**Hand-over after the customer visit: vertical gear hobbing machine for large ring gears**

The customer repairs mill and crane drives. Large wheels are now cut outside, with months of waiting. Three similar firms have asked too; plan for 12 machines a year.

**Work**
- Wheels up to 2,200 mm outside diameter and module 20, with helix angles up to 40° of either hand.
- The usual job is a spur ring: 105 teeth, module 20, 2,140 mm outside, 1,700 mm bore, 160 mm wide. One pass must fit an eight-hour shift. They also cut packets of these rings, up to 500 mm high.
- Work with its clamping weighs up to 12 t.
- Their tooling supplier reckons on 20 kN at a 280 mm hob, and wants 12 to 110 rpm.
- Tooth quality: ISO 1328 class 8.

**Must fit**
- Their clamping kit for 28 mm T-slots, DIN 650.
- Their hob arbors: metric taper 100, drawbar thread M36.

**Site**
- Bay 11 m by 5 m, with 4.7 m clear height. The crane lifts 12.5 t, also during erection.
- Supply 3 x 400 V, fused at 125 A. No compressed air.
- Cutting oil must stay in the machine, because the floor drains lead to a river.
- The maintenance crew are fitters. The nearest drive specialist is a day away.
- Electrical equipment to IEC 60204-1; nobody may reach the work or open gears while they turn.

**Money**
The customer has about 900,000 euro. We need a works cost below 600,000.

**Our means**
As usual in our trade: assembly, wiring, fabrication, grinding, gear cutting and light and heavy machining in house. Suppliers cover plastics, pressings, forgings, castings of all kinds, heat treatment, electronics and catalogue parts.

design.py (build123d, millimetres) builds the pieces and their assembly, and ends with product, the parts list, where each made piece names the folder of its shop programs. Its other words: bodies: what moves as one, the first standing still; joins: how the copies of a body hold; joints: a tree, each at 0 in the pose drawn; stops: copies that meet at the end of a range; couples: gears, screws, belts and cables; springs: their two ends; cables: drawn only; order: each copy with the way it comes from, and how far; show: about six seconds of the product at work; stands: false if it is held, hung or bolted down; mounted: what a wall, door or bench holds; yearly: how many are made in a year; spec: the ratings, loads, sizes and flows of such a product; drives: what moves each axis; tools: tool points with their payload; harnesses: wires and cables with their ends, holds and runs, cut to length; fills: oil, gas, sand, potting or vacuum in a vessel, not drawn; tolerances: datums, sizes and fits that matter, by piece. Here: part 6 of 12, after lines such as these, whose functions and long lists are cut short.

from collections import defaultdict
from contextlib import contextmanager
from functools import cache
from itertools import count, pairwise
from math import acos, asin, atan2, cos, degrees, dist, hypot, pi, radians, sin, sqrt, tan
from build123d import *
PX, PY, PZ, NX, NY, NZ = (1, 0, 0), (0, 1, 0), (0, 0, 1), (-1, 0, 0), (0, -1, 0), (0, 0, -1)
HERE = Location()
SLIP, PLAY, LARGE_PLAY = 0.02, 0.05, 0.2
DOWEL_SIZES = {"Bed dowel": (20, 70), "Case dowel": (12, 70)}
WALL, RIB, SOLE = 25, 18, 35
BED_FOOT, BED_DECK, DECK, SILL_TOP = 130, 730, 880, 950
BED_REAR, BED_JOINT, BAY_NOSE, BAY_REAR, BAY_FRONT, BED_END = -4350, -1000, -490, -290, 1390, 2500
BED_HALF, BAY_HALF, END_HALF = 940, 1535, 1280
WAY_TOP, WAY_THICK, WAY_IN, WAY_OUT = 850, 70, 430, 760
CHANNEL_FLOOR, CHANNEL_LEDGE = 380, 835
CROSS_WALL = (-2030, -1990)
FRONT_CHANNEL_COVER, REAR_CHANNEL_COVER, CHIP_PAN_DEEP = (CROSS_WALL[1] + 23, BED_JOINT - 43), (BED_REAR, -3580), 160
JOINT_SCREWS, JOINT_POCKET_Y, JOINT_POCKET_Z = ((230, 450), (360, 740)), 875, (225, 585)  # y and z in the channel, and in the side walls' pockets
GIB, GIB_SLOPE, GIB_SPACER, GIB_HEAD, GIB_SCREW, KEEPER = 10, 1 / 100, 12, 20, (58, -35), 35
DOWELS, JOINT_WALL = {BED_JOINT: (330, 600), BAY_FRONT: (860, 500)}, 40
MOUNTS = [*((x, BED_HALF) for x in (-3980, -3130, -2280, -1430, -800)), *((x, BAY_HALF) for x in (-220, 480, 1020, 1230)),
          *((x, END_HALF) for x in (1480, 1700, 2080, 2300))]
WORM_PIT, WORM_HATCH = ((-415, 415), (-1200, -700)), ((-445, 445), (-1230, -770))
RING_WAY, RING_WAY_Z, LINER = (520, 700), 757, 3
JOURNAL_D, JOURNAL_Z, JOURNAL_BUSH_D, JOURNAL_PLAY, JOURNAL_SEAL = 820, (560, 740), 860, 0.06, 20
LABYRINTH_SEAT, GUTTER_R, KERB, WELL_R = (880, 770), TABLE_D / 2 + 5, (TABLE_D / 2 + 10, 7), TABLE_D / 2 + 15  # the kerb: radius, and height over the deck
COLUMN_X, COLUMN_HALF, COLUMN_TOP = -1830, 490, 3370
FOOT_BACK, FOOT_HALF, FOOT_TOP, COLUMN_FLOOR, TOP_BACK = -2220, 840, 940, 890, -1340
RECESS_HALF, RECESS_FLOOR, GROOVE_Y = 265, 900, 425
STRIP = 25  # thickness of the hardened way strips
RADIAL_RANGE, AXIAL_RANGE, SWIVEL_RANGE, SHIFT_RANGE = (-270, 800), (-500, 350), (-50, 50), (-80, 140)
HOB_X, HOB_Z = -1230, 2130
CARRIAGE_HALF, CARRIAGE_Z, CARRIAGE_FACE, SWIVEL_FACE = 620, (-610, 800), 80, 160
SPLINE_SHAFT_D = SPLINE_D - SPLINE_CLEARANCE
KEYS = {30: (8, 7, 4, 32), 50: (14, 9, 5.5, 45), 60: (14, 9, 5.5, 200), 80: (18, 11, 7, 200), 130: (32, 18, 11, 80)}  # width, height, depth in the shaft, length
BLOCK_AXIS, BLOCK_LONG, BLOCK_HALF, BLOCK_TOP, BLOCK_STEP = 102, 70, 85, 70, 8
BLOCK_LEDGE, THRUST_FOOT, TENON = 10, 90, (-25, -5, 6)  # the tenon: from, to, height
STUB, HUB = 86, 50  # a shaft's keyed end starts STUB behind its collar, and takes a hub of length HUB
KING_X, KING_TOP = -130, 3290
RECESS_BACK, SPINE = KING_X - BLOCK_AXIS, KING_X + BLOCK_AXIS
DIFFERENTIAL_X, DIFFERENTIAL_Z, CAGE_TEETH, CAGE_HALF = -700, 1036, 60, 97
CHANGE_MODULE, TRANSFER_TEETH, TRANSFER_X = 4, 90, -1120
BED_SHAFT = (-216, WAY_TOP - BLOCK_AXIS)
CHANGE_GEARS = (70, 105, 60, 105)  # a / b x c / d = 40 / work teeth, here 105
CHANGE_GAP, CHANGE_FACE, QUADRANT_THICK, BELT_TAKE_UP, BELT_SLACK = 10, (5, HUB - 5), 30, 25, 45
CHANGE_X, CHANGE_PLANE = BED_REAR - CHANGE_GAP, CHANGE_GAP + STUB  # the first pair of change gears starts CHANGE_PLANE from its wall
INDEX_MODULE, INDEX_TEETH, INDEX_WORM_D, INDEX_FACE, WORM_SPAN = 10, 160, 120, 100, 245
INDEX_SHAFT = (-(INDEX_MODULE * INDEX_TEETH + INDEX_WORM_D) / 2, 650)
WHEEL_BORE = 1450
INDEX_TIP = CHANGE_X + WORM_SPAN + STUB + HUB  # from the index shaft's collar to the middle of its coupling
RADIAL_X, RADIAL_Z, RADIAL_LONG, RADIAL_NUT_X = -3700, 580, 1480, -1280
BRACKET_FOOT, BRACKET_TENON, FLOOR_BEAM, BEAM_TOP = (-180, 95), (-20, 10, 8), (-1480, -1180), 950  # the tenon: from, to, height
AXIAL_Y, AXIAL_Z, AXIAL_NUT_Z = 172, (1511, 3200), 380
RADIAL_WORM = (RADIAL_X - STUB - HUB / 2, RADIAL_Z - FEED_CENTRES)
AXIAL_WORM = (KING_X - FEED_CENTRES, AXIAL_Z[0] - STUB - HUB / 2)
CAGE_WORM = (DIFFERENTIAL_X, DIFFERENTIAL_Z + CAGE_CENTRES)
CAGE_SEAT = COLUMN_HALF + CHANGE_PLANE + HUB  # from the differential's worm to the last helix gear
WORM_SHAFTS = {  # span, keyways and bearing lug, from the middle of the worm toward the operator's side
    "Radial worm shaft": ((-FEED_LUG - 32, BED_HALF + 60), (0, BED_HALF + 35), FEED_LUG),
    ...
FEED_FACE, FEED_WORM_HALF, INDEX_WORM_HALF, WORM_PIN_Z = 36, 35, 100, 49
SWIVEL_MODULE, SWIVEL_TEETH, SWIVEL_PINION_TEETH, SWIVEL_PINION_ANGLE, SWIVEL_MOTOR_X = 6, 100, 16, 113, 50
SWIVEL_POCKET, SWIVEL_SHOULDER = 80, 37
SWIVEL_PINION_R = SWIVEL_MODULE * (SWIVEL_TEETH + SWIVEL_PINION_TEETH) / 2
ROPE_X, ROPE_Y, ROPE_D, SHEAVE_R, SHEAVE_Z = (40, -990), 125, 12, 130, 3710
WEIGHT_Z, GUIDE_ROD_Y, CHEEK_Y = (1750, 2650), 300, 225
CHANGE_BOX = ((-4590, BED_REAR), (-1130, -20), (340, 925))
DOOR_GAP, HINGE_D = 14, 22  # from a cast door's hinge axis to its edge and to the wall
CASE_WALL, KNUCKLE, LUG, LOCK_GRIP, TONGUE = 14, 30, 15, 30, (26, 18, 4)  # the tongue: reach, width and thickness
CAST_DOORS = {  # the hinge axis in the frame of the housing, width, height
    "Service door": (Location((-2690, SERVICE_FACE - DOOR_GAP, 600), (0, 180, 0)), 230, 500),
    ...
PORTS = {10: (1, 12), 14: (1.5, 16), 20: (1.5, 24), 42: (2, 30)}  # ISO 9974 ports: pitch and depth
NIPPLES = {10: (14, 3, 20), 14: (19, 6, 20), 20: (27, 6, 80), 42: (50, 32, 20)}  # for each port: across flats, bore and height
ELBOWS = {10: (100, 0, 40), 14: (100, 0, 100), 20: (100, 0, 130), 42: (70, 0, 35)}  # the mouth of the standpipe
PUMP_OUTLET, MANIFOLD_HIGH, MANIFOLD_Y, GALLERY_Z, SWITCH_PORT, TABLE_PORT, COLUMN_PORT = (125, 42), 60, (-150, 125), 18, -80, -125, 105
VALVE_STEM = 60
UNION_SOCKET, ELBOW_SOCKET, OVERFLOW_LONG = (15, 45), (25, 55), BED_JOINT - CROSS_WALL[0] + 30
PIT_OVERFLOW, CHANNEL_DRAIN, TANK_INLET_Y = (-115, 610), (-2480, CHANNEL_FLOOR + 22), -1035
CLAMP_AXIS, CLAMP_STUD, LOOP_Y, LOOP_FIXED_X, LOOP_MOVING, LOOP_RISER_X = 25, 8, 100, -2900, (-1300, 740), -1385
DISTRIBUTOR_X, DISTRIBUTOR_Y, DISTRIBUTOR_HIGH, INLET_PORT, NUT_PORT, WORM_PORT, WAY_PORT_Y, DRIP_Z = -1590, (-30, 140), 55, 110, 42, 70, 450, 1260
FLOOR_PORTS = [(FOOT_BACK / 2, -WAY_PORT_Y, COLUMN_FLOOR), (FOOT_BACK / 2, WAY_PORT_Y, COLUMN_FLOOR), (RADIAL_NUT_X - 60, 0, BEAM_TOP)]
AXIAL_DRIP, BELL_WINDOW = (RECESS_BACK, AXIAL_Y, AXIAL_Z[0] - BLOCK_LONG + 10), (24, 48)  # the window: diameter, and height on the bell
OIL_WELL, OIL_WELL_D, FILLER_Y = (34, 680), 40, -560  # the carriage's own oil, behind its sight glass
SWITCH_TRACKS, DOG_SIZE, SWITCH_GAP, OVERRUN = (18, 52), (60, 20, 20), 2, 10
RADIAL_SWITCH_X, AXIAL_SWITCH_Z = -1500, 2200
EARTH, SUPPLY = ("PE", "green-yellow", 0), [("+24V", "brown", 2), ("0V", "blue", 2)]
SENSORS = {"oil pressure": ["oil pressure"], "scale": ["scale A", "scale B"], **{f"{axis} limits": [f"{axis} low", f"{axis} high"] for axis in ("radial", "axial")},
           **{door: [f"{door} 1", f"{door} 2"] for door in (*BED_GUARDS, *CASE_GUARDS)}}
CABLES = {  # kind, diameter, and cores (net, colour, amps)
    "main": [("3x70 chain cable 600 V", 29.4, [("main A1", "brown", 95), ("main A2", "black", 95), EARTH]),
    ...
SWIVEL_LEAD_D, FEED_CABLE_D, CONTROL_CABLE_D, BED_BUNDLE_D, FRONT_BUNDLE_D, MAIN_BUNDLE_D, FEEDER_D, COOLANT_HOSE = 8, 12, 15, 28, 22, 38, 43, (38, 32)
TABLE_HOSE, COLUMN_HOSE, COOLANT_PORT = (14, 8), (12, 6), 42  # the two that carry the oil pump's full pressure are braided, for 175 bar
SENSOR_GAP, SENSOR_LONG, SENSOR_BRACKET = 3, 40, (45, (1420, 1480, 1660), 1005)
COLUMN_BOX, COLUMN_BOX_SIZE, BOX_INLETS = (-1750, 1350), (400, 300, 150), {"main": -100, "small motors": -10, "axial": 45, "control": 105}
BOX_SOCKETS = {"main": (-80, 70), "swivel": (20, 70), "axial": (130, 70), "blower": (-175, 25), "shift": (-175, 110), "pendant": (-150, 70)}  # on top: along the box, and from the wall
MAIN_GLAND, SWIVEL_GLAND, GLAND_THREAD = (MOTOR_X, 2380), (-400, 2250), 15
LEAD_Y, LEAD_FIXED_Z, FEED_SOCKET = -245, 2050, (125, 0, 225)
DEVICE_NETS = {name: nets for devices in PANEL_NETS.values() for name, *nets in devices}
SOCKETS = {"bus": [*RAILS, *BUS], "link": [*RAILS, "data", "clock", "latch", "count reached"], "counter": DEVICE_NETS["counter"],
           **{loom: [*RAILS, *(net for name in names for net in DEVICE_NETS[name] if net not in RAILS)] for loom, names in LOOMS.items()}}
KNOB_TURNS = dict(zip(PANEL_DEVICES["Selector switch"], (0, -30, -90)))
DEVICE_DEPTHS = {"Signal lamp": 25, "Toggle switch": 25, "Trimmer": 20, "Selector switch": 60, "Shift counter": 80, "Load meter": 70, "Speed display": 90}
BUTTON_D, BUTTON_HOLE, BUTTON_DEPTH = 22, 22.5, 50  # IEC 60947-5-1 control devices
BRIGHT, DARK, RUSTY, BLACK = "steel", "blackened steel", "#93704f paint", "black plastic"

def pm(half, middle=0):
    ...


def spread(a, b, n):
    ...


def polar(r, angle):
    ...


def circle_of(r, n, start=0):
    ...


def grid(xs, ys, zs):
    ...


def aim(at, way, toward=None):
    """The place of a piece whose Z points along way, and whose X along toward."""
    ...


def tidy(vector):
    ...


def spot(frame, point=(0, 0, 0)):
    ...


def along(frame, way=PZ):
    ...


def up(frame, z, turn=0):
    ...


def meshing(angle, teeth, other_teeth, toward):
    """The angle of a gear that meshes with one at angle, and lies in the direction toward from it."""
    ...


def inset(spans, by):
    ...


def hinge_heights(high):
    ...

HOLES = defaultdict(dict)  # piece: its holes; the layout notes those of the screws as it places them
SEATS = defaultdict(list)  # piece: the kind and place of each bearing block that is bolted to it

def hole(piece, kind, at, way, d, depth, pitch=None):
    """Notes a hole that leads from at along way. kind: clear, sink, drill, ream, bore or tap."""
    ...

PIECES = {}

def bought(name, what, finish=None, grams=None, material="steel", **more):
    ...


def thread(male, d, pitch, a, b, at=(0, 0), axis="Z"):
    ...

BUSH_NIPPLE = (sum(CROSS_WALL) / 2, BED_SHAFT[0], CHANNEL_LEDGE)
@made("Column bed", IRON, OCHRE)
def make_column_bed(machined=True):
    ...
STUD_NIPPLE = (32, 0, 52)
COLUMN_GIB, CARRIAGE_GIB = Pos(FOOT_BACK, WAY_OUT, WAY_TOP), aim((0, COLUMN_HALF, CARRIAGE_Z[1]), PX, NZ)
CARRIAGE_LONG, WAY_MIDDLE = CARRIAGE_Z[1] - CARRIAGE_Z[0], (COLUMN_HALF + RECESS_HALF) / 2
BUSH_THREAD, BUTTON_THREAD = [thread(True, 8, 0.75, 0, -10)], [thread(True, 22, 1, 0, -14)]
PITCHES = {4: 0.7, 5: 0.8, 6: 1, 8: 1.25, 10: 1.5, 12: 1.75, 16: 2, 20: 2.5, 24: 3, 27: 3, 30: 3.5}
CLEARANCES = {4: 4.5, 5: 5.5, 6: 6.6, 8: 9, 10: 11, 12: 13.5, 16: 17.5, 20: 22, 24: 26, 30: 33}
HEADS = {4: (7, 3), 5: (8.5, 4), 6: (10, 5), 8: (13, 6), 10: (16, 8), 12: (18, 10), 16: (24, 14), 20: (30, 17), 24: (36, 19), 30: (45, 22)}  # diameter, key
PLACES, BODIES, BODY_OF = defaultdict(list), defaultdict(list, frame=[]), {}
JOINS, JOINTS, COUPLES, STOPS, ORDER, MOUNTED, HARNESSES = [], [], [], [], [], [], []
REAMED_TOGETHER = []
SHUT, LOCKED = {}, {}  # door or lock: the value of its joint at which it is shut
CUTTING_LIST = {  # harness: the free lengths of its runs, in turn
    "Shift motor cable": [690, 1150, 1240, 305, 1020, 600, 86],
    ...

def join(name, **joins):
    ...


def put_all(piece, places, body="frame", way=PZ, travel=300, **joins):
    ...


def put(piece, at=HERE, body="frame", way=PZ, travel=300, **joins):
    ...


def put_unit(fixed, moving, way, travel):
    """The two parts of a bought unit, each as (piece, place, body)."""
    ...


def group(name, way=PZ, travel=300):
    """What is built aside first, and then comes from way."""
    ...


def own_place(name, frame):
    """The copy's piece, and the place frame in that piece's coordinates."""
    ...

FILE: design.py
def note_hole(name, kind, mouth, d, depth, pitch=None):
    """mouth: a place whose -Z leads into the copy."""
    piece, own = own_place(name, mouth)
    known = len(HOLES[piece])
    hole(piece, kind, spot(own), along(own, NZ), d, depth, pitch)
    if kind == "tap" and len(HOLES[piece]) > known and "bought" in PIECES[piece]:
        PIECES[piece].setdefault("threads", []).append({"male": False, "d": d, "pitch": pitch or PITCHES[d], "from": spot(own), "to": spot(own, (0, 0, -depth))})


def screws(d, length, frame, points, way, grip, through, into, sink=0, out=()):
    """Cap screws. points: the mouths of the tapped holes; the heads bear grip further along way, in counterbores if sink.

    out: the further moves that lead them out of a housing.
    """
    piece = f"Cap screw M{d}x{length}"
    bought(piece, f"ISO4762 M{d}x{length}")
    mouths = [frame * aim(point, way) for point in points]
    for mouth in mouths:
        note_hole(into, "tap", mouth, d, round(length - grip + 3.5 * PITCHES[d] + 0.4))
        if through:
            note_hole(through, "clear", up(mouth, grip), CLEARANCES[d], grip)
        if sink:
            note_hole(through, "sink", up(mouth, grip + sink), HEADS[d][0] + 2, sink)
    way, travel = along(frame, way), length + sink + 2
    return put_all(piece, [up(mouth, grip) for mouth in mouths], BODY_OF[into], {"path": [tidy(travel * v for v in way), *out]} if out else way, travel)


def dowels(piece, places, wall, through, into, outs=((), ())):
    """Once the two copies are lined up and screwed together, they are reamed as one through the wall at the two places, and the dowels are driven flush.

    outs: for each dowel, the further moves that lead it out of a housing.
    """
    d, long = DOWEL_SIZES[piece]
    for at, out in zip(places, outs):
        note_hole(into, "ream", at, d, long - wall + 2)
        note_hole(through, "ream", at * Rot(180, 0, 0), d, wall)
        way, travel = along(at), long + 2
        put(piece, up(at, wall - long), BODY_OF[into], {"path": [tidy(travel * v for v in way), *out]} if out else way, travel, press=into)
    REAMED_TOGETHER.append([name.rpartition("-")[0] for name in (into, through)])


def flat(points, z=0):
    return [(u, v, z) for u, v in points]


def cover(piece, frame, spans, into, t=5, n=(2, 2), edge=22, d=8, length=16, gasket=0, sink=0):
    """A flat cover on the place frame, or on a gasket of that thickness, with n screws along its two sides."""
    us, vs = (spread(*pm((b - a) / 2 - edge), k) if k > 1 else [0] for (a, b), k in zip(spans, n))
    name = put(piece, up(frame, gasket), BODY_OF[into], along(frame), 40)
    screws(d, length, frame, [(u, v, 0) for u in us for v in vs if u in (us[0], us[-1]) or v in (vs[0], vs[-1])], PZ, t + gasket - sink, name, into, sink)
    return name


def on_side(side, half, spans):
    """The middle of spans (x, z) on a side wall: side is -1 toward the operator."""
    return aim((sum(spans[0]) / 2, side * half, sum(spans[1]) / 2), (0, side, 0), (-side, 0, 0))


def sided(side, x, y=0, z=0):
    """The place of a piece that is drawn for the operator's side, and turned round for the other."""
    return Pos(x, side * y, z) * Rot(0, 0, 90 + 90 * side)


def joint(name, kind, on, frame, way=PZ, **more):
    JOINTS.append({"name": name, "type": kind, "on": on, "moves": name, "at": spot(frame), "axis": along(frame, way), **more})


def couple(follows, drive, ratio, *between, **more):
    COUPLES.append({"follows": follows, "drive": drive, **({"ratio": ratio} if ratio else {}), "between": list(between), **more})


def stop(name, at, *between):
    STOPS.append({"joint": name, "at": at, "between": list(between)})


def bearing(kind, at, housing, inner_body, way, travel=80):
    outer, inner = put_unit((f"{kind} outer", at, BODY_OF[housing]), (f"{kind} inner", at, inner_body), way, travel)
    join(outer, press=housing)
    return inner


def collar_bearing(frame, housing, body):
    return bearing("Taper bearing", frame, housing, body, along(frame, NZ))


def nut_bearing(frame, housing, body):
    return bearing("Taper bearing", up(frame, BLOCK_LONG - 25), housing, body, along(frame), 130)


def lock_nut(frame, body):
    return put("Lock nut", up(frame, BLOCK_LONG), body, along(frame), 130)


def journal(piece, frame, housing, body, turn=0, way=None):
    """A shaft or gear in a pair of bearings in housing, drawn up by its lock nut. It is pressed into the first while an anvil can still pass the seat of the second."""
    ring = collar_bearing(frame, housing, body)
    name = put(piece, up(frame, 0, turn), body, way or along(frame, NZ), 200, press=ring)
    join(name, press=nut_bearing(frame, housing, body))
    lock_nut(frame, body)
    return name


def bolt_block(frame, name, into, ledge=1):
    """ledge: the side of the block, along its Y, that lies against the ledge of its seat."""
    kind = name.rpartition("-")[0]
    piece, own = own_place(into, frame if ledge > 0 else reversed_block(frame))
    SEATS[piece].append((kind, own))
    screws(16, 160, frame, grid([-BLOCK_AXIS], pm(BLOCK_HALF - 15), [BLOCK_LONG / 2]), PX, 140, name, into)
    if kind == "Thrust block":
        screws(16, 55, frame, grid([-BLOCK_AXIS], pm(BLOCK_HALF - 15), [25 - THRUST_FOOT]), PX, 35, name, into)


def in_block(piece, frame, into, body, way, travel=300, turn=0):
    """The same in a bearing block, which is then bolted to into."""
    with group(body + " block", way, travel):
        housing = put("Bearing block", frame, BODY_OF[into])
        name = journal(piece, frame, housing, body, turn)
    bolt_block(frame, housing, into)
    return name


def reversed_block(frame):
    return up(frame, BLOCK_LONG) * Rot(180, 0, 0)


def block_on(shaft, frame, body, label, piece="Bearing block"):
    """A bearing block that is pushed onto a shaft which is already there. A thrust block's foot points outward."""
    with group(label, along(frame), 200):
        housing = put(piece, reversed_block(frame) if piece == "Thrust block" else frame, body)
        join(shaft, press=[fit(frame, housing, BODY_OF[shaft]) for fit in (collar_bearing, nut_bearing)])
    lock_nut(frame, BODY_OF[shaft])
    return housing


def key(d, frame, body, length=None):
    piece, (width, height, _, usual) = "Pulley key" if length else f"Key {d}", KEYS[d]
    bought(piece, f"parallel key DIN 6885 A {width}x{height}x{length or usual}", BRIGHT)
    return put(piece, frame, body, along(frame, PX), KEYS[d][1] + 2)


def end_washer(frame, shaft, gap=1):
    washer = put("End washer", frame, BODY_OF[shaft], along(frame), 40)
    screws(12, 30, frame, [(0, 0, -gap)], PZ, 8 + gap, washer, shaft)


def keyed(piece, frame, shaft, offset=0, d=50, way=None, hub=HUB, key_long=None):
    """A hub on a shaft's keyed end, which starts at the place frame."""
    key(d, up(frame, hub / 2), BODY_OF[shaft], key_long)
    name = put(piece, up(frame, offset), BODY_OF[shaft], way or along(frame), hub + 40)
    end_washer(up(frame, hub), shaft)
    return name


def set_screw(frame, body):
    put("Set screw", frame * aim((SPLINE_SHAFT_D / 2 + 8, 0, STUB + 8), PX), body, along(frame, PX), 10)


def worm_drive(piece, frame, housing, body, way):
    """A worm between two lugs, and its shaft from the operator's side. The bearings' "press" on the shaft is a push fit between circlips"""
    _, keys, lug = WORM_SHAFTS[piece]
    far = bearing("Worm bearing", up(frame, -lug - 26), housing, body, PY, 1000)
    worm = put("Feed worm", frame, body, way, 120)
    with group(piece + " with key", NY, 1300):
        shaft = put(piece, frame, body, press=far)
        key(30, frame, body)
    join(shaft, press=bearing("Worm bearing", up(frame, lug + 10), housing, body, NY, 1000))
    for side in (frame, frame * Rot(180, 0, 0)):
        put("Circlip", up(side, lug + 26), body, along(side), 1000, snap=shaft)
    put("Worm pin", frame * aim((0, 0, WORM_PIN_Z), PX), body, way, 120, press=shaft)
    if housing.startswith("Column-"):
        put("Wall bush", aim((frame.position.X, -COLUMN_HALF, frame.position.Z), NY), "radial", NY, 250, press=housing)
    else:
        for seal, s in (("Worm shaft seal", -1), ("Sealing cap", 1)):
            put(seal, aim((frame.position.X, s * BED_HALF, frame.position.Z), (0, -s, 0)), way=(0, s, 0), travel=80, press=housing)
    key(30, up(frame, keys[1]), body)
    return shaft, worm


def grease_nipple(frame, into):
    put("Grease nipple", frame, BODY_OF[into], along(frame), 10)


def heading(a, b):
    return degrees(atan2(b[1] - a[1], b[0] - a[0]))


def change_train(driver, driven, teeth, turn):
    """Where the stud between two shafts lies, and how far it and the driven shaft are turned so that all teeth mesh."""
    first, second, apart = *(CHANGE_MODULE * sum(pair) / 2 for pair in (teeth[:2], teeth[2:])), dist(driver, driven)
    toward = heading(driver, driven) - degrees(acos((first ** 2 + apart ** 2 - second ** 2) / (2 * first * apart)))
    stud, stud_turn = tuple(a + b for a, b in zip(driver, polar(first, toward))), meshing(turn, *teeth[:2], toward)
    return stud, stud_turn, meshing(stud_turn, *teeth[2:], heading(stud, driven))


def quadrant(frame, turn, teeth, into, body):
    """A quadrant on the wall at frame, and the two middle gears on its stud."""
    way, gears = along(frame), up(frame, CHANGE_PLANE, turn)
    with group(body + " quadrant", way):
        put("Quadrant", frame, BODY_OF[into])
        put("Quadrant nut", frame, BODY_OF[into], along(frame, NZ), 30)
        stud = put("Change stud", up(frame, QUADRANT_THICK), BODY_OF[into], way, 40)
        grease_nipple(up(frame, QUADRANT_THICK) * aim(STUD_NIPPLE, PX), stud)
    screws(16, 55, frame, grid(pm(105), [0], [0]), PZ, QUADRANT_THICK, None, into)
    with group(body, {"path": [along(frame, (0, 0, 125)), (15, 0, -15), along(frame, (0, 0, 200))]}):
        put("Change sleeve", gears, body)
        for z in (HUB / 2, 1.5 * HUB):
            key(50, up(gears, z), body)
        pair = put(f"Change gear {teeth[1]}", gears, body, along(frame, NZ), 60), put(f"Change gear {teeth[2]}", up(gears, HUB), body, way, 60)
    end_washer(up(gears, 2 * HUB + PLAY), stud, gap=0)
    return gears, *pair


def gib(piece, frame, slide):
    """A taper gib, pushed in from its thick end and screwed down on its spacer."""
    body, way = BODY_OF[slide], along(frame, NX)
    name = put(piece, frame, body, way, 2300)
    put("Gib spacer", frame * aim((0, *GIB_SCREW), NX), body, along(frame, PY), 60)
    screws(12, 60, frame, [(0, *GIB_SCREW)], NX, GIB_SPACER + GIB_HEAD, name, slide)


def fit_wiper(piece, frame, wide, slide):
    screws(6, 20, frame, grid(pm(wide / 2 - 35), [22], [0]), PZ, 8, put(piece, frame, BODY_OF[slide], along(frame), 40), slide)


def limit_switch(frame, holder, carrier, offsets):
    """A switch at frame, and a dog for each of its tracks, so far along its Y. Gives the switch and its socket."""
    name = put("Limit switch", frame, BODY_OF[holder], along(frame), 60)
    screws(8, 80, frame, grid((-90, -50), [0], [0]), PZ, 64, name, holder, sink=6)
    for track, offset in zip(SWITCH_TRACKS, offsets):
        seat = frame * aim((SWITCH_GAP + DOG_SIZE[2], offset, track), NX, PY)
        screws(6, 20, seat, grid(pm(18), [0], [0]), PZ, 10, put("Trip dog", seat, BODY_OF[carrier], along(seat), 30), carrier, sink=10)
    return name, frame * aim((-122, 0, 35), NX)


def dog_offsets(travel):
    """The middles of two dogs whose edges trip OVERRUN before the ends of the travel."""
    return inset([travel], OVERRUN - DOG_SIZE[0] / 2)[0]


def last_copy():
    return next(reversed(BODY_OF))


def nipple(d, into, at, out, *path, metering=False):
    """Screws a nipple into the port at the point at, and gives it as a hose's end. path: its way out of a housing."""
    piece, (pitch, depth), frame = "Metering unit" if metering else f"Hose nipple M{d}", PORTS[d], aim(at, out)
    kind = "oil metering unit, 5 cm3/min at 25 bar," if metering else "hose nipple"
    bought(piece, f"{kind} with sealed stud M{d}x{pitch}, ISO 9974", "zinc steel", threads=[thread(True, d, pitch, 0, -depth / 2)])
    return put(piece, frame, BODY_OF[into], {"path": list(path)} if path else out, 20), spot(frame, (0, 0, NIPPLES[d][2])), out


def elbow(d, into, frame, *path):
    """The same with a banjo, whose standpipe lies along the frame's X."""
    piece, (pitch, depth) = f"Hose elbow M{d}", PORTS[d]
    bought(piece, f"banjo fitting M{d}x{pitch} with a standpipe", "zinc steel", threads=[thread(True, d, pitch, 0, -depth / 2)])
    return put(piece, frame, BODY_OF[into], {"path": list(path)} if path else along(frame), 20), spot(frame, ELBOWS[d]), along(frame, PX)


def drain(piece, frame):
    """A pipe in a union, which is screwed into the port at frame."""
    union = put("Drain union", frame, way=along(frame), travel=600)
    return put(piece, frame, way=along(frame), travel=600, crimp=union)


def fitting(on, at, out):
    return {"on": on, "by": "fitting", "at": at, "out": out}


def hose_of(size):
    return [{"kind": "PA hose {}x{}".format(*size) + ", braided, SAE 100R7" * (size in (TABLE_HOSE, COLUMN_HOSE)), "d": size[0], "from": "in", "to": "out"}]


def hose(name, size, start, end, *via, **holds):
    """A hose, laid at this step. start, end: (copy, mouth, way out); via: free lengths, points and holds."""
    HARNESSES.append({"name": name, "after": last_copy(), "holds": holds, "runs": [["in", *via, "out"]], "ends": {"in": fitting(*start), "out": fitting(*end)}, "cables": hose_of(size)})


def clamp(d, frame, into, depth=CLAMP_STUD + 5):
    """A clamp for a hose or cable that runs along the frame's X, as a hold."""
    bought(f"Line clamp {d}", f"rubber-lined pipe clamp {d} with stud M8", "zinc steel", threads=[thread(True, 8, 1.25, 0, -CLAMP_STUD)])
    note_hole(into, "tap", frame, 8, depth)
    return {"by": put(f"Line clamp {d}", frame, BODY_OF[into], along(frame), 15), "at": spot(frame, (0, 0, CLAMP_AXIS)), "along": along(frame, PX)}


def wall_gland(d, frame, into, wall=WALL):
    """A gland in a tapped wall, as a hold."""
    bought(f"Cable gland M{d}", f"cable gland M{d}x1.5 with strain relief", BLACK, material="PA6", threads=[thread(True, d, 1.5, 0, -GLAND_THREAD)])
    note_hole(into, "tap", frame, d, wall, 1.5)
    return {"by": put(f"Cable gland M{d}", frame, BODY_OF[into], along(frame), 20), "at": spot(frame, (0, 0, 10)), "along": along(frame, NZ)}


def cables(name, start, end):
    """The cables of that name between two ends, pin to like pin. A sensor has the pins of its M12 socket."""
    pins = iter("1342") if name in SENSORS else map(str, count(1))
    return [{"kind": kind, "d": d, "from": start, "to": end, "cores": [[net, pin, pin, colour, amps] for (net, colour, amps), pin in zip(cores, pins)]} for kind, d, cores in CABLES[name]]


def wires(*chains, sockets=None):
    """Single wires. chains: (nets, size and colour, amps, the ends that each of the nets joins in turn). sockets: the nets of those ends whose pins are fixed."""
    pins = defaultdict(dict, {end: dict(zip(nets, count(1))) for end, nets in (sockets or {}).items()})
    pin = lambda end, net: f"{end}.{pins[end].setdefault(net, len(pins[end]) + 1)}"
    return [[net, pin(a, net), pin(b, net), size, amps] for nets, size, amps, *ends in chains for net in nets for a, b in zip(ends, ends[1:])]


def harness(name, ends, holds, *runs, **conductors):
    """A harness, laid at this step. Its runs name ends, holds and points; the free lengths between them come from the cutting list."""
    lengths = iter(CUTTING_LIST.get(name, ()))
    measured = lambda via: [item for place in via[:-1] for item in ([place, next(lengths, 0)] if isinstance(place, str) else [place])] + via[-1:]
    HARNESSES.append({"name": name, "after": last_copy(), "ends": ends, "holds": holds, **conductors,
                      "runs": [run | {"via": measured(run["via"])} if isinstance(run, dict) else measured(run) for run in runs]})


def single_cable(name, kind, start, end, *via):
    """via: the holds and points on its way."""
    holds = {f"hold {k + 1}": item for k, item in enumerate(item for item in via if isinstance(item, dict))}
    names = iter(holds)
    harness(name, {"start": start, "end": end}, holds, ["start", *(next(names) if isinstance(item, dict) else item for item in via), "end"], cables=cables(kind, "start", "end"))


def terminal(on, frame, by="ferrule", **more):
    """Wire ends that leave along the frame's Z, in a row along its X."""
    return {"on": on, "by": by, "at": spot(frame), "out": along(frame), "row": along(frame, PX), **more}


def fork(at, way):
    return {"at": at, "along": way}


def trunk(frame, start, ends):
    """A loom's holds and runs: from the places start along the frame's X, with a breakout before each row of the ends."""
    stations = {name: 50 * round(spot(frame.inverse(), end["at"])[0] / 50 - 0.5) for name, end in ends.items()}
    holds = {f"breakout {x}": fork(spot(frame, (x, 0, 0)), along(frame, PX)) for x in sorted(set(stations.values()))}
    return holds, [{"via": [*start, *holds], "cover": "ties"}, *({"via": [f"breakout {x}", name], "cover": "twisted"} for name, x in stations.items())]


def panel_wires(socket, names):
    """From a board's socket: a wire for each signal, and the rails from device to device."""
    colours = {net: colour for net, colour, _ in SUPPLY}
    return wires(*(([net], f"AWG22 {colours.get(net, 'black')}", 0.2, "board", *(name for name in names if net in DEVICE_NETS[name])) for net in SOCKETS[socket]), sockets={"board": SOCKETS[socket]})


def door_sensor(door, frame, into, depth, thick):
    """A sensor whose face is at frame, screwed through a wall that starts so deep behind that face. Gives its plug."""
    note_hole(into, "tap", up(frame, depth) * Rot(180, 0, 0), 12, thick, 1)
    return plug(door, put("Door sensor", frame, BODY_OF[into], along(frame), depth + thick + 2), up(frame, SENSOR_LONG))


def hinge_sensor(piece, frame, housing):
    """Watches the rim of a cast door."""
    return door_sensor(piece.lower(), frame * CAST_DOORS[piece][0] * aim((DOOR_GAP + 7, DOOR_GAP + 1, 0), PY), housing, -1, CASE_WALL)


def plug(name, on, frame):
    """The plug of the cables of that name, in a socket at frame. M23 inserts for 400 V end at nine poles."""
    pins = sum(len(cores) for *_, cores in CABLES[name])
    kind = {"by": "M12 4"} if name in SENSORS else {"by": f"M23 {pins}"} if pins < 10 or name == "pendant" else {"by": f"heavy-duty {pins}", "amps": 10}
    kind = {"by": f"heavy-duty {pins}", "amps": 200, "mm2": 70} if name == "main" else kind
    return terminal(on, frame, **kind, fitted_in_place=True, keyed="coded inserts; pins on the load's side, sockets on the supply's")


def feed_motor(at, way, key_way, housing, body):
    frame = aim(at, way, PZ)
    unit = put_unit(("Feed motor", frame, BODY_OF[housing]), ("Feed motor shaft", aim(at, way, key_way), body), way, 100)
    screws(10, 30, frame, grid(pm(75), pm(75), [0]), PZ, 16, unit[0], housing)
    return unit


def feed_plug(motor, unit):
    return plug(motor, unit[0], own_place(unit[0], HERE)[1].inverse() * aim(FEED_SOCKET, PX))


def end_stop(frame, into):
    name = put("End stop", frame, BODY_OF[into], along(frame), 20)
    screws(12, 60, frame, grid([15], pm(11), [0]), PZ, 40, name, into)
    return name


def door_lock(frame, door):
    """A lock on the door's inside at frame, its tongue along X. Gives its joint, turned a quarter."""
    body = BODY_OF[door] + " lock"
    parts = put_unit(("Door lock", frame, BODY_OF[door]), ("Lock tongue", frame, body), along(frame), 30)
    joint(body, "hinge", BODY_OF[door], frame, range=(0, 90), holds_by=parts)
    return {body: 90}


def hang_door(piece, frame, housing, swing=180, **first):
    at, wide, high = CAST_DOORS[piece]
    at, body = frame * at, piece.lower()
    lock = at * aim((DOOR_GAP + wide - 36, -2, high / 2 - 50), PY, PZ)
    with group(body, along(at, NY), 80):  # hung with its lock open
        door = put(piece, at, body)
        note_hole(door, "tap", lock, 20, 8, 1.5)
        LOCKED.update(door_lock(lock, door))
    for z in hinge_heights(high):
        put("Hinge pin", up(at, z - KNUCKLE / 2 - LUG), BODY_OF[housing], along(at, PZ if z > 0 else NZ), 62, press=housing)
    joint(body, "hinge", BODY_OF[housing], at, NZ, range=(0, swing), holds_by="hand", after={f"{body} lock": 0, **first})
    stop(body, 0, door, housing)
    return door


def valve(name, frame, wheel):
    body, spindle = put_unit(("Valve body", frame, "frame"), ("Valve spindle", frame, name), along(frame), VALVE_STEM + 10)
    screws(5, 12, frame, [(0, 0, 49)], PZ, 4, put(wheel, up(frame, 36), name, along(frame), 30), spindle)
    joint(name, "hinge", "frame", frame)  # the spindle rises on its thread over some four turns
    return body


def fit_devices(device, back, spots, plate, grip=2):
    """Lamps, switches or instruments in a plate whose back lies on the place back. Gives their terminals."""
    body, places, threads = BODY_OF[plate], [back * Pos(u, v, grip) for u, v in spots], PIECES[device].get("threads")
    if device == "Load meter":
        names = put_unit((device, places[0], body), ("Meter scale", places[0], body), along(back), 100)
        join(names[0], snap=plate)
    elif threads:
        names = put_all(device, [up(place, 0, KNOB_TURNS.get(at, 0)) for place, at in zip(places, spots)], body, along(back), 100)
        put_all("Bush nut" if threads is BUSH_THREAD else "Ring nut", [back * aim((u, v, 0), NZ) for u, v in spots], body, along(back, NZ), 70)
    else:
        names = put_all(device, places, body, along(back), 100, **{"press" if device == "Signal lamp" else "snap": plate})
    by = "solder" if device in ("Signal lamp", "Toggle switch", "Trimmer") else "ferrule"
    return [terminal(name, at * aim((0, 0, -DEVICE_DEPTHS.get(device, BUTTON_DEPTH)), NZ), by, pitch=2.5 if by == "solder" else 4) for name, at in zip(names, places)]


def sight_glass(frame, into, piece="Sight glass"):
    name = put(piece, frame, BODY_OF[into], along(frame), 40)
    screws(6, 20, frame, grid(pm(40), pm(55), [0]), PZ, 12, name, into)
    return name


def pump(piece, frame, into, travel):
    """Gives the cable's end at its terminal box."""
    name = put(piece, frame, travel=travel)
    screws(8, 25, frame, flat(circle_of(95, 4, 45)), PZ, 14, name, into)
    return terminal(name, frame * aim((100, 45, 250), PY))


COLUMN, CARRIAGE, HEAD = Pos(COLUMN_X, 0, 0), Pos(COLUMN_X, 0, HOB_Z), Pos(HOB_X, 0, HOB_Z)
SIDES = (-1, 1)

# The shafts along the bed, seen from the rear in (z, y), are turned so that all teeth mesh
BED_SHAFT_TURN = meshing(0, TRANSFER_TEETH, TRANSFER_TEETH, heading((DIFFERENTIAL_Z, 0), BED_SHAFT[::-1]))
STUD, STUD_TURN, INDEX_TURN = change_train(BED_SHAFT[::-1], INDEX_SHAFT[::-1], CHANGE_GEARS, BED_SHAFT_TURN)
TABLE = Rot(0, 0, (4 * 360 + (INDEX_TURN + 90) % 360 - 180) / INDEX_TEETH)


def set_down(piece, span, way, travel=300):
    places = [sided(s, x, half - 125, BED_FOOT) for x, half in MOUNTS if span[0] < x < span[1] for s in SIDES]
    with group(piece.lower(), way, travel):
        bed = put(piece)
        MOUNTED.extend(put_all("Levelling mount", places, way=NZ, travel=40))
    for at in places:
        note_hole(bed, "tap", at * Rot(180, 0, 0), 24, 35)
    return bed


# ---- table bed and index worm
table_bed = set_down("Table bed", (BED_JOINT, BAY_FRONT), PZ)
worm_frame = aim((0, *INDEX_SHAFT), NX, PZ)
bed_shaft_frame, index_frame = (aim((CHANGE_X, *at), NX, PZ) for at in (BED_SHAFT, INDEX_SHAFT))
worm_ends = [aim((s * WORM_SPAN, *INDEX_SHAFT), (s, 0, 0), PZ) for s in SIDES]
with group("index worm", PZ, 400):
    index_worm = put("Index worm", up(worm_frame, 0, INDEX_TURN), "index shaft")
    with group("floating block", NX, 200):
        floating_block = put("Bearing block", worm_ends[0])
        join(index_worm, press=bearing("Roller bearing", up(worm_ends[0], BLOCK_LONG - 25), floating_block, "index shaft", NX))
    lock_nut(up(worm_ends[0], -1), "index shaft")
    locating_block = block_on(index_worm, worm_ends[1], "frame", "locating block", "Thrust block")
    key(50, up(worm_frame, WORM_SPAN + STUB + HUB / 2, INDEX_TURN), "index shaft")
bolt_block(worm_ends[0], floating_block, table_bed, ledge=-1)
bolt_block(reversed_block(worm_ends[1]), locating_block, table_bed)
put("Index coupling", up(index_frame, INDEX_TIP, INDEX_TURN), "index shaft", NX, 700)
put("Shaft seal", aim((BED_JOINT, *INDEX_SHAFT), PX), way=NX, travel=20, press=table_bed)
drain("Overflow pipe", aim((BED_JOINT, *PIT_OVERFLOW), NX))

# ---- the other beds: levelled to the table bed, bolted, then dowelled
column_bed, end_bed = set_down("Column bed", (BED_REAR, BED_JOINT), NX, OVERFLOW_LONG + 50), set_down("End bed", (BAY_FRONT, BED_END), PX)
screws(30, 80, HERE, [(BED_JOINT, s * y, z) for y, z in JOINT_SCREWS for s in SIDES], NX, JOINT_WALL, column_bed, table_bed)
for s in SIDES:
    screws(30, 80, HERE, grid([BED_JOINT], [s * JOINT_POCKET_Y], JOINT_POCKET_Z), NX, JOINT_WALL, column_bed, table_bed, out=[(0, s * 200, 0)])
    for z in (260, 720):
        screws(30, 80, HERE, grid([BAY_FRONT], (s * 600, s * 1120), [z]), PX, JOINT_WALL, end_bed, table_bed, out=[(100, 0, 350 - z), (0, s * END_HALF, 0)])
half, z = DOWELS[BED_JOINT]
dowels("Bed dowel", [aim((BED_JOINT, s * half, z), NX) for s in SIDES], JOINT_WALL, column_bed, table_bed, 2 * [[(-50, 0, 0), (0, 0, SILL_TOP - z)]])
half, z = DOWELS[BAY_FRONT]
dowels("Bed dowel", [aim((BAY_FRONT, s * half, z), PX) for s in SIDES], JOINT_WALL, end_bed, table_bed, [[(100, 0, 350 - z), (0, s * END_HALF, 0)] for s in SIDES])

# ---- table
put("Drain grate", Pos(0, 0, DECK - 6), rests=table_bed)
frame = Pos(0, 0, LABYRINTH_SEAT[1])
screws(8, 25, frame, flat(circle_of(GUTTER_R - 22, 4, 45)), PZ, 12, put("Labyrinth ring", frame), table_bed, sink=3)
put("Table seal", Pos(0, 0, JOURNAL_Z[0]), travel=400, press=table_bed)
put("Table bush", Pos(0, 0, JOURNAL_Z[0] + JOURNAL_SEAL), travel=400, press=table_bed)
with group("table", {"from": PZ, "travel": 400, "lead": pi * INDEX_TEETH * INDEX_WORM_D, "at": (0, 0, 0)}):
    table = put("Table", TABLE, "table")
    put("Table liner", up(TABLE, RING_WAY_Z), "table", NZ, glue=table)
    index_wheel = put("Index wheel", up(TABLE, INDEX_SHAFT[1]), "table", NZ)
    screws(16, 110, TABLE, flat(circle_of(WHEEL_BORE / 2 + 28, 12), INDEX_SHAFT[1] + INDEX_FACE / 2), NZ, INDEX_FACE - 18, index_wheel, table, sink=18)
hatch_frame = Pos(0, sum(WORM_HATCH[1]) / 2, DECK)
screws(8, 16, hatch_frame, grid(inset(WORM_HATCH, 15)[0], (-215, 120), [0]), PZ, 5, put("Worm hatch", hatch_frame), table_bed)

# ---- radial feed
_, radial_worm = worm_drive("Radial worm shaft", aim((RADIAL_WORM[0], 0, RADIAL_WORM[1]), NY, PZ), column_bed, "radial worm", PZ)
radial_motor = feed_motor((RADIAL_WORM[0], -BED_HALF, RADIAL_WORM[1]), NY, PZ, column_bed, "radial worm")
radial_frame, bracket_frame = aim((RADIAL_X, 0, RADIAL_Z), NX, PZ), COLUMN * Pos(RADIAL_NUT_X, 0, RADIAL_Z)
with group("radial screw", PZ, 500):
    radial_block = put("Thrust block", radial_frame)
    radial_screw = journal("Radial screw", radial_frame, radial_block, "radial screw")
    radial_wheel = keyed("Feed wheel", up(radial_frame, STUB), radial_screw, HUB / 2)
    with group("radial nut", PX, 1100):
        nut_bracket = put("Radial nut bracket", bracket_frame, "radial")
        nut_frame = bracket_frame * aim((0, 0, 0), PX)
        radial_nut = put("Feed nut", nut_frame, "radial", PX, 130)
        screws(10, 40, nut_frame, flat(circle_of(68, 4, 45)), PZ, 25, radial_nut, nut_bracket)
        loop_end = clamp(12, COLUMN * aim((LOOP_MOVING[0], LOOP_Y - CLAMP_AXIS, LOOP_MOVING[1]), PY), nut_bracket)
bolt_block(radial_frame, radial_block, column_bed)
loop_start = clamp(12, Pos(LOOP_FIXED_X, LOOP_Y, CHANNEL_FLOOR), column_bed)
put("Bed shaft bush", aim((CROSS_WALL[0], *BED_SHAFT), PX), way=NX, travel=50, press=column_bed)
grease_nipple(Pos(BUSH_NIPPLE), column_bed)
put("Front channel cover", Pos(sum(FRONT_CHANNEL_COVER) / 2, 0, CHANNEL_LEDGE), rests=column_bed)
cover("Rear channel cover", Pos(sum(REAR_CHANNEL_COVER) / 2, 0, CHANNEL_LEDGE), (REAR_CHANNEL_COVER, pm(WAY_IN - 1)), column_bed, edge=12)

# ---- column
lower_frame = COLUMN * aim((TRANSFER_X, *BED_SHAFT), PX, NZ)
with group("column", PZ, 400):
    column = put("Column", COLUMN, "radial")
    for s in SIDES:
        frame = COLUMN * Pos(0, s * WAY_MIDDLE, 0)
        screws(12, 30, frame, grid([-STRIP], [0], spread(1100, COLUMN_TOP - 100, 4)), PX, 12, put("Way strip", frame, "radial", PX, 40, glue=column), column, sink=13)
        put("Column liner", COLUMN * Pos(FOOT_BACK / 2, s * (WAY_IN + WAY_OUT) / 2, WAY_TOP) * Rot(0, 0, 90 - 90 * s), "radial", NZ, 100, glue=column)
    sliding_gear = in_block("Transfer gear", lower_frame, column, "sliding gear", NZ, turn=180 - BED_SHAFT_TURN)
for s in SIDES:
    frame = COLUMN * Pos(FOOT_BACK / 2, s * WAY_OUT, WAY_TOP - WAY_THICK - PLAY) * Rot(0, 0, 90 - 90 * s)
    keeper = put("Column keeper", frame, "radial", (0, s, 0))
    screws(20, 130, frame, grid(spread(-1020, 1020, 6), [52], [0]), PZ, 105, column, keeper, sink=56)
    for at, x, way in zip(RADIAL_RANGE, (FOOT_BACK, 0), (NX, PX)):
        stop("radial", at, keeper, end_stop(COLUMN * aim((x + at, s * (FOOT_HALF - 25), BED_DECK), PZ, way), column_bed))
gib("Column gib", COLUMN * COLUMN_GIB, column)
put("Radial scale", COLUMN * Pos(RADIAL_SWITCH_X + sum(RADIAL_RANGE) / 2, -FOOT_HALF - 14, BED_DECK), way=NY, travel=40, glue=column_bed)
frame = COLUMN * aim((RADIAL_SWITCH_X, -FOOT_HALF, BED_DECK + 3), NY, NZ)
scale_head = put("Scale head", frame, "radial", NY, 40)
screws(6, 40, frame, grid((-105, -70), [0], [0]), PZ, 28, scale_head, column)
scale_plug = plug("scale", scale_head, frame * aim((-132, 0, 14), NX))
screws(20, 130, bracket_frame, grid(inset([BRACKET_FOOT], 28)[0], pm(48), [WAY_TOP - RADIAL_Z]), PZ, BEAM_TOP - WAY_TOP, column, nut_bracket, out=[(0, 0, 330), (0, 1200, 0)])

# ---- differential, and the gears on its two shafts
differential = COLUMN * aim((DIFFERENTIAL_X, 0, DIFFERENTIAL_Z), NX, PZ)
cage_ends = {"differential output": differential, "differential input": differential * Rot(180, 0, 0)}
planet_frames = {"upper planet": differential * aim((0, 0, 0), PX, PZ), "lower planet": differential * aim((0, 0, 0), NX, PZ)}
planets, suns, cage_blocks = {}, {}, {}
with group("differential", PZ, 2600):
    cage = put("Differential wheel", differential, "radial")
    with group("planets", NX, 120):
        put("Planet pin", planet_frames["upper planet"], "radial")
        for body, frame in planet_frames.items():
            with group(body, along(frame), 80):
                planets[body] = put("Planet gear", frame, body)
                put("Planet bush", frame, body, along(frame), 40, press=planets[body])
    for body, frame in cage_ends.items():
        suns[body] = put("Sun gear", frame, body, along(frame), 80)
        with group(body + " bell", along(frame), 100):
            bell = put("Differential bell", frame, "radial")
            put("Sun bush", frame, "radial", along(frame, NZ), 70, press=bell)
        screws(8, 80, frame, flat([polar(101, a) for a in (65, 115, 245, 295)], 20), PZ, 64, bell, cage)
        cage_blocks[body] = block_on(bell, up(frame, CAGE_HALF), "radial", body + " side block")
for body, frame in cage_ends.items():
    bolt_block(up(frame, CAGE_HALF), cage_blocks[body], column)
cage_worm_frame = COLUMN * aim((CAGE_WORM[0], 0, CAGE_WORM[1]), NY, NZ)
cage_worm_shaft, _ = worm_drive("Differential worm shaft", cage_worm_frame, column, "radial", PZ)
lock_frame = up(cage_worm_frame, COLUMN_HALF)
screws(10, 30, lock_frame, flat(circle_of(46, 2, 90)), PZ, 12, put("Differential lock", lock_frame, "radial", NY, 70), column)
put("Circlip", up(cage_worm_frame, CAGE_SEAT - 1.5), "radial", NY, 70, snap=cage_worm_shaft)
input_frame, upper_frame = COLUMN * aim((RECESS_BACK, 0, DIFFERENTIAL_Z), NX, PZ), COLUMN * aim((TRANSFER_X, 0, DIFFERENTIAL_Z), PX, PZ)
input_sleeve = put("Bearing sleeve", input_frame, "radial", {"path": [(80, 0, 0), (0, 0, 40), (200, 0, 0)]}, press=column)
input_mitre = journal("Mitre gear", input_frame, input_sleeve, "differential input", way={"path": [(110, 0, 0), (0, 0, 40), (200, 0, 0)]})
output_gear = in_block("Transfer gear", upper_frame, column, "differential output", {"path": [(0, 12, 16), (0, 0, 2600)]})
by_hatch = {"path": [(-500, 0, 0), (0, 0, 330), (280, 0, 0), (0, 1200, 0)]}
for body, frame, way in (("differential input", input_frame, PX), ("differential output", upper_frame, by_hatch)):
    put("Differential shaft", cage_ends[body], body, way, 500)
    set_screw(frame, body)

# ---- the column's oil
frame = COLUMN * Pos(DISTRIBUTOR_X, 0, COLUMN_FLOOR)
with group("distributor", {"path": [(0, 0, 330), (300, 0, 0), (0, 1200, 0)]}):
    distributor = put("Distributor", frame, "radial")
    feeds = [nipple(10, distributor, spot(frame, (0, y, GALLERY_Z)), way, metering=True) for y, way in zip(DISTRIBUTOR_Y, (NY, PY))]
    feeds += [nipple(10, distributor, spot(frame, at), way, metering=True) for at, way in (((0, NUT_PORT, DISTRIBUTOR_HIGH), PZ), ((25, WORM_PORT, GALLERY_Z), PX))]
    distributor_inlet = nipple(14, distributor, spot(frame, (0, INLET_PORT, DISTRIBUTOR_HIGH)), PZ)
    union = put("Pipe union", up(frame, DISTRIBUTOR_HIGH), "radial", PZ, 20)
distributor_screws = grid([-28], inset([DISTRIBUTOR_Y], 15)[0], [0])
screws(8, 70, frame, distributor_screws, PZ, DISTRIBUTOR_HIGH, distributor, column, out=[(0, 0, 260), (300, 0, 0), (0, 1200, 0)])
for at in distributor_screws:
    note_hole(column, "tap", frame * Pos(at), 8, COLUMN_FLOOR - WAY_TOP)
out_by_hatch = lambda at: [(0, 0, 30), (-1240 - at[0], 0, 300), (0, 1200, 0)]
way_elbows = [elbow(10, column, COLUMN * aim(at, PZ, (0, -at[1], 0)), *out_by_hatch(at)) for at in FLOOR_PORTS[:2]]
beam_clamps = [clamp(6, COLUMN * Pos(FLOOR_BEAM[1] - 15, y, BEAM_TOP), column) for y in pm(250)]  # they keep the hoses off the transfer gear
hose("Front bed way oil", (6, 4), feeds[0], way_elbows[0], 515, spot(COLUMN, (FLOOR_BEAM[0], -200, BEAM_TOP + 20)), "beam", 165, beam=beam_clamps[0])
hose("Rear bed way oil", (6, 4), feeds[1], way_elbows[1], 570, *(spot(COLUMN, (x, y, BEAM_TOP + 15)) for x, y in zip(FLOOR_BEAM, (225, 295))))
hose("Radial nut oil", (6, 4), feeds[2], nipple(10, column, spot(COLUMN, FLOOR_PORTS[2]), PZ, *out_by_hatch(FLOOR_PORTS[2])), 370, spot(COLUMN, (-1465, 20, 1060)))
put("Drip pipe", COLUMN * Pos(DISTRIBUTOR_X, 0, 0), "radial", {"path": [(0, 0, 300), (385, 0, 0), (0, 0, 2300)]}, crimp=union)

# ---- bed shaft, index shaft and their change gears
bed_shaft = in_block("Bed shaft", bed_shaft_frame, column_bed, "bed shaft", NX, 2500, BED_SHAFT_TURN)

with group("index shaft", NX, 4200):
    index_block = put("Bearing block", index_frame)
    index_shaft = journal("Index shaft", index_frame, index_block, "index shaft", INDEX_TURN)
    key(50, up(index_frame, INDEX_TIP + HUB / 2, INDEX_TURN), "index shaft")
bolt_block(index_frame, index_block, column_bed)
change_box = put("Change gear box", way=NX)
screws(10, 30, HERE, grid([BED_REAR], (-860, -200), [378]) + grid([BED_REAR], [-60], (500, 800)), NX, 14, change_box, column_bed, out=[(0, -25, 40), (-300, 0, 0)])
stud_frame, gear_b, gear_c = quadrant(aim((BED_REAR, *STUD[::-1]), NX, PZ), STUD_TURN, CHANGE_GEARS, column_bed, "stud gears")
gear_a = keyed(f"Change gear {CHANGE_GEARS[0]}", up(bed_shaft_frame, STUB, BED_SHAFT_TURN), bed_shaft)
gear_d = keyed(f"Change gear {CHANGE_GEARS[3]}", up(index_frame, STUB + HUB, INDEX_TURN), index_shaft)
sensors = {"change gear door": hinge_sensor("Change gear door", HERE, change_box)}
change_gland = wall_gland(12, aim((BED_REAR - 60, CHANGE_BOX[1][0] + 55, CHANGE_BOX[2][0]), NZ), change_box, wall=CASE_WALL)
hang_door("Change gear door", HERE, change_box)

# ---- carriage, and what it hides in the column's recess
axial_frame, axial_top = (COLUMN * aim((KING_X, AXIAL_Y, z), way) for z, way in zip(AXIAL_Z, (NZ, PZ)))
with group("axial foot block", PX):
    axial_block = put("Thrust block", axial_frame, "radial")
    axial_ring = collar_bearing(axial_frame, axial_block, "axial screw")
bolt_block(axial_frame, axial_block, column)
recess_clamp = clamp(SWIVEL_LEAD_D, COLUMN * aim((RECESS_BACK, LEAD_Y, LEAD_FIXED_Z), PX, NZ), column)
cross_frame, sliding_frame = CARRIAGE * aim((SPINE, 0, 0), PX, PZ), CARRIAGE * aim((KING_X, 0, -BLOCK_AXIS), NZ, PX)
swivel_motor_frame = CARRIAGE * aim((SWIVEL_MOTOR_X, *polar(SWIVEL_PINION_R, SWIVEL_PINION_ANGLE)), PX)
way_edges = [CARRIAGE * aim((0, s * COLUMN_HALF, sum(CARRIAGE_Z) / 2), PX, (0, 0, -s)) for s in SIDES]
with group("carriage", PX):
    carriage = put("Carriage", CARRIAGE, "axial")
    put_all("Carriage liner", [CARRIAGE * aim((0, y, sum(CARRIAGE_Z) / 2), PX, PZ) for y in pm(WAY_MIDDLE)], "axial", NX, 100, glue=carriage)
    cross_mitre = journal("Mitre gear", cross_frame, carriage, "swivel shaft")
    swivel_shaft = put("Swivel shaft", cross_frame, "swivel shaft", PX)
    set_screw(cross_frame, "swivel shaft")
    sliding_mitre = in_block("Mitre gear", up(sliding_frame, 0, 180), carriage, "sliding mitre", NX)
    nut_frame = CARRIAGE * aim((KING_X, AXIAL_Y, AXIAL_NUT_Z - 120), NZ)
    axial_nut = put("Feed nut", nut_frame, "axial", NZ, 130)
    screws(10, 40, nut_frame, flat(circle_of(68, 4, 45)), PZ, 25, axial_nut, carriage)
    pinion_turn = meshing(0, SWIVEL_TEETH, SWIVEL_PINION_TEETH, SWIVEL_PINION_ANGLE)
    swivel_motor = put_unit(("Swivel motor", swivel_motor_frame, "axial"), ("Swivel motor shaft", up(swivel_motor_frame, 0, pinion_turn), "swivel pinion"), NX, 300)
    screws(8, 25, swivel_motor_frame, flat(circle_of(85, 8)), NZ, 12, swivel_motor[0], carriage)
    swivel_pinion = put("Swivel pinion", up(swivel_motor_frame, SWIVEL_SHOULDER, pinion_turn), "swivel pinion", PX, 90)
    end_washer(up(swivel_motor_frame, SWIVEL_SHOULDER + HUB), swivel_motor[1])
    sight_glass(CARRIAGE * aim((5, -CARRIAGE_HALF, OIL_WELL[1]), NY), carriage)
    spine_clamp = clamp(SWIVEL_LEAD_D, CARRIAGE * aim((SPINE, LEAD_Y, 0), NX, PZ), carriage) | {"along": NZ}
    put("Filler plug", CARRIAGE * Pos(OIL_WELL[0], FILLER_Y, CARRIAGE_Z[1]), "axial", PZ, 20)
for s, frame in zip(SIDES, way_edges):
    frame = up(frame, -WAY_THICK - PLAY)
    keeper = far_keeper = put("Carriage keeper", frame, "axial", (0, s, 0))
    screws(16, 55, frame, grid(spread(-640, 640, 6), [80], [0]), NZ, 18, keeper, carriage, sink=17)
    stop("axial", AXIAL_RANGE[1], keeper, end_stop(CARRIAGE * aim((-WAY_THICK - 25, s * GROOVE_Y, CARRIAGE_Z[1] + AXIAL_RANGE[1]), (0, s, 0), PZ), column))
    stop("axial", AXIAL_RANGE[0], keeper, column)
    for z, way, toward in zip(CARRIAGE_Z, (NZ, PZ), (PY, NY)):
        fit_wiper("Carriage wiper", CARRIAGE * aim((0, s * WAY_MIDDLE, z), way, toward), COLUMN_HALF - RECESS_HALF, carriage)
gib("Carriage gib", CARRIAGE * CARRIAGE_GIB, carriage)

# ---- the terminal box on the column's far side, and the swivel motor's lead, which hangs in a loop behind the carriage
far_wall = lambda x, z, toward=PX: COLUMN * aim((x, COLUMN_HALF, z), PY, toward)
box_frame = far_wall(*COLUMN_BOX)
column_box = put("Column terminal box", box_frame, "radial", PY, 40)
screws(8, 16, box_frame, grid([0], pm(COLUMN_BOX_SIZE[1] / 2 + 18), [0]), PZ, 4, column_box, column)
outlets = {name: plug(name, column_box, box_frame * aim((x, -COLUMN_BOX_SIZE[1] / 2, z), NY)) for name, (x, z) in BOX_SOCKETS.items()}
outlets |= {name: plug(name, column_box, box_frame * aim((COLUMN_BOX_SIZE[0] / 2, y, 50), PX)) for name, y in (("axial limits", -120), ("radial limits", 100))}
outlets |= {name: terminal(column_box, box_frame * aim((x, -50, 0), NZ), pitch=5) for name, x in (("panel", 50), ("readout", -70))}
holds = {"spine": spine_clamp, "recess": recess_clamp, "gland": wall_gland(16, far_wall(*SWIVEL_GLAND), column), "wall": clamp(SWIVEL_LEAD_D, far_wall(-1100, 1950, (2, 0, 1)), column)}
HARNESSES.append({"name": "Swivel motor lead", "after": last_copy(), "holds": holds, "cables": cables("swivel", "motor", "box"),
                  "ends": {"motor": {"on": swivel_motor[0], "by": "lead", "at": spot(swivel_motor_frame, (0, -75, -120)), "out": NZ}, "box": outlets["swivel"]},
                  "runs": [["motor", 285, "spine", 900, spot(COLUMN, (KING_X, LEAD_Y, 1720)), "recess", 1030, spot(COLUMN, (RECESS_BACK - 12, LEAD_Y + 15, LEAD_FIXED_Z + 200)),
                            spot(COLUMN, (-380, 0, 2300)), "gland", 880, "wall", 815, "box"]]})

# ---- king shaft and axial feed
foot_frame, king_frame = (COLUMN * aim((KING_X, 0, z), PZ) for z in (DIFFERENTIAL_Z + BLOCK_AXIS, KING_TOP))
foot_mitre = in_block("Mitre gear", foot_frame, column, "king shaft", PX)
with group("king shaft", PZ, 2400):
    king_block = put("Bearing block", king_frame, "radial")
    king_shaft = journal("King shaft", king_frame, king_block, "king shaft")
bolt_block(king_frame, king_block, column, ledge=-1)
set_screw(foot_frame, "king shaft")
axial_screw = put("Axial screw", axial_frame, "axial screw", PZ, 2100, press=axial_ring)
join(axial_screw, press=nut_bearing(axial_frame, axial_block, "axial screw"))
lock_nut(axial_frame, "axial screw")
axial_wheel = keyed("Feed wheel", up(axial_frame, STUB), axial_screw, HUB / 2)
bolt_block(axial_top, block_on(axial_screw, axial_top, "radial", "axial top block"), column)
axial_worm_frame = COLUMN * aim((AXIAL_WORM[0], AXIAL_Y, AXIAL_WORM[1]), NY)
axial_worm_shaft, axial_worm = worm_drive("Axial worm shaft", axial_worm_frame, column, "axial worm", NX)
worm_drip = nipple(10, column, spot(COLUMN * Pos(AXIAL_DRIP), (-40, 0, 0)), NX, (-100, 0, 0), (0, 0, 2200))
hose("Axial worm oil", (6, 4), feeds[3], worm_drip, 470, spot(COLUMN, (FLOOR_BEAM[0], 150, BEAM_TOP + 25)), "beam", 410, "floor",
     840, spot(COLUMN, (-480, 220, 1150)), beam=beam_clamps[1], floor=clamp(6, COLUMN * Pos(-800, 230, COLUMN_FLOOR), column, COLUMN_FLOOR - WAY_TOP))
axial_motor = feed_motor((COLUMN_X + AXIAL_WORM[0], COLUMN_HALF, AXIAL_WORM[1]), PY, PX, column, "axial worm")
frame = COLUMN * Pos(RECESS_BACK, 0, COLUMN_TOP)
screws(6, 12, frame, grid([0], [-125], (-190, -35)), PX, 2, put("Bearing cover", frame, "radial", PX), column)
bellows_foot = (COLUMN_X - 2, 0, RECESS_FLOOR)
put("Way bellows", Pos(bellows_foot), "radial", PX)

# ---- counterweight, main drive and hood
guide_rods = put_all("Guide rod", [COLUMN * Pos(ROPE_X[1], y, COLUMN_FLOOR) for y in pm(GUIDE_ROD_Y)], "radial", PZ, 2600)
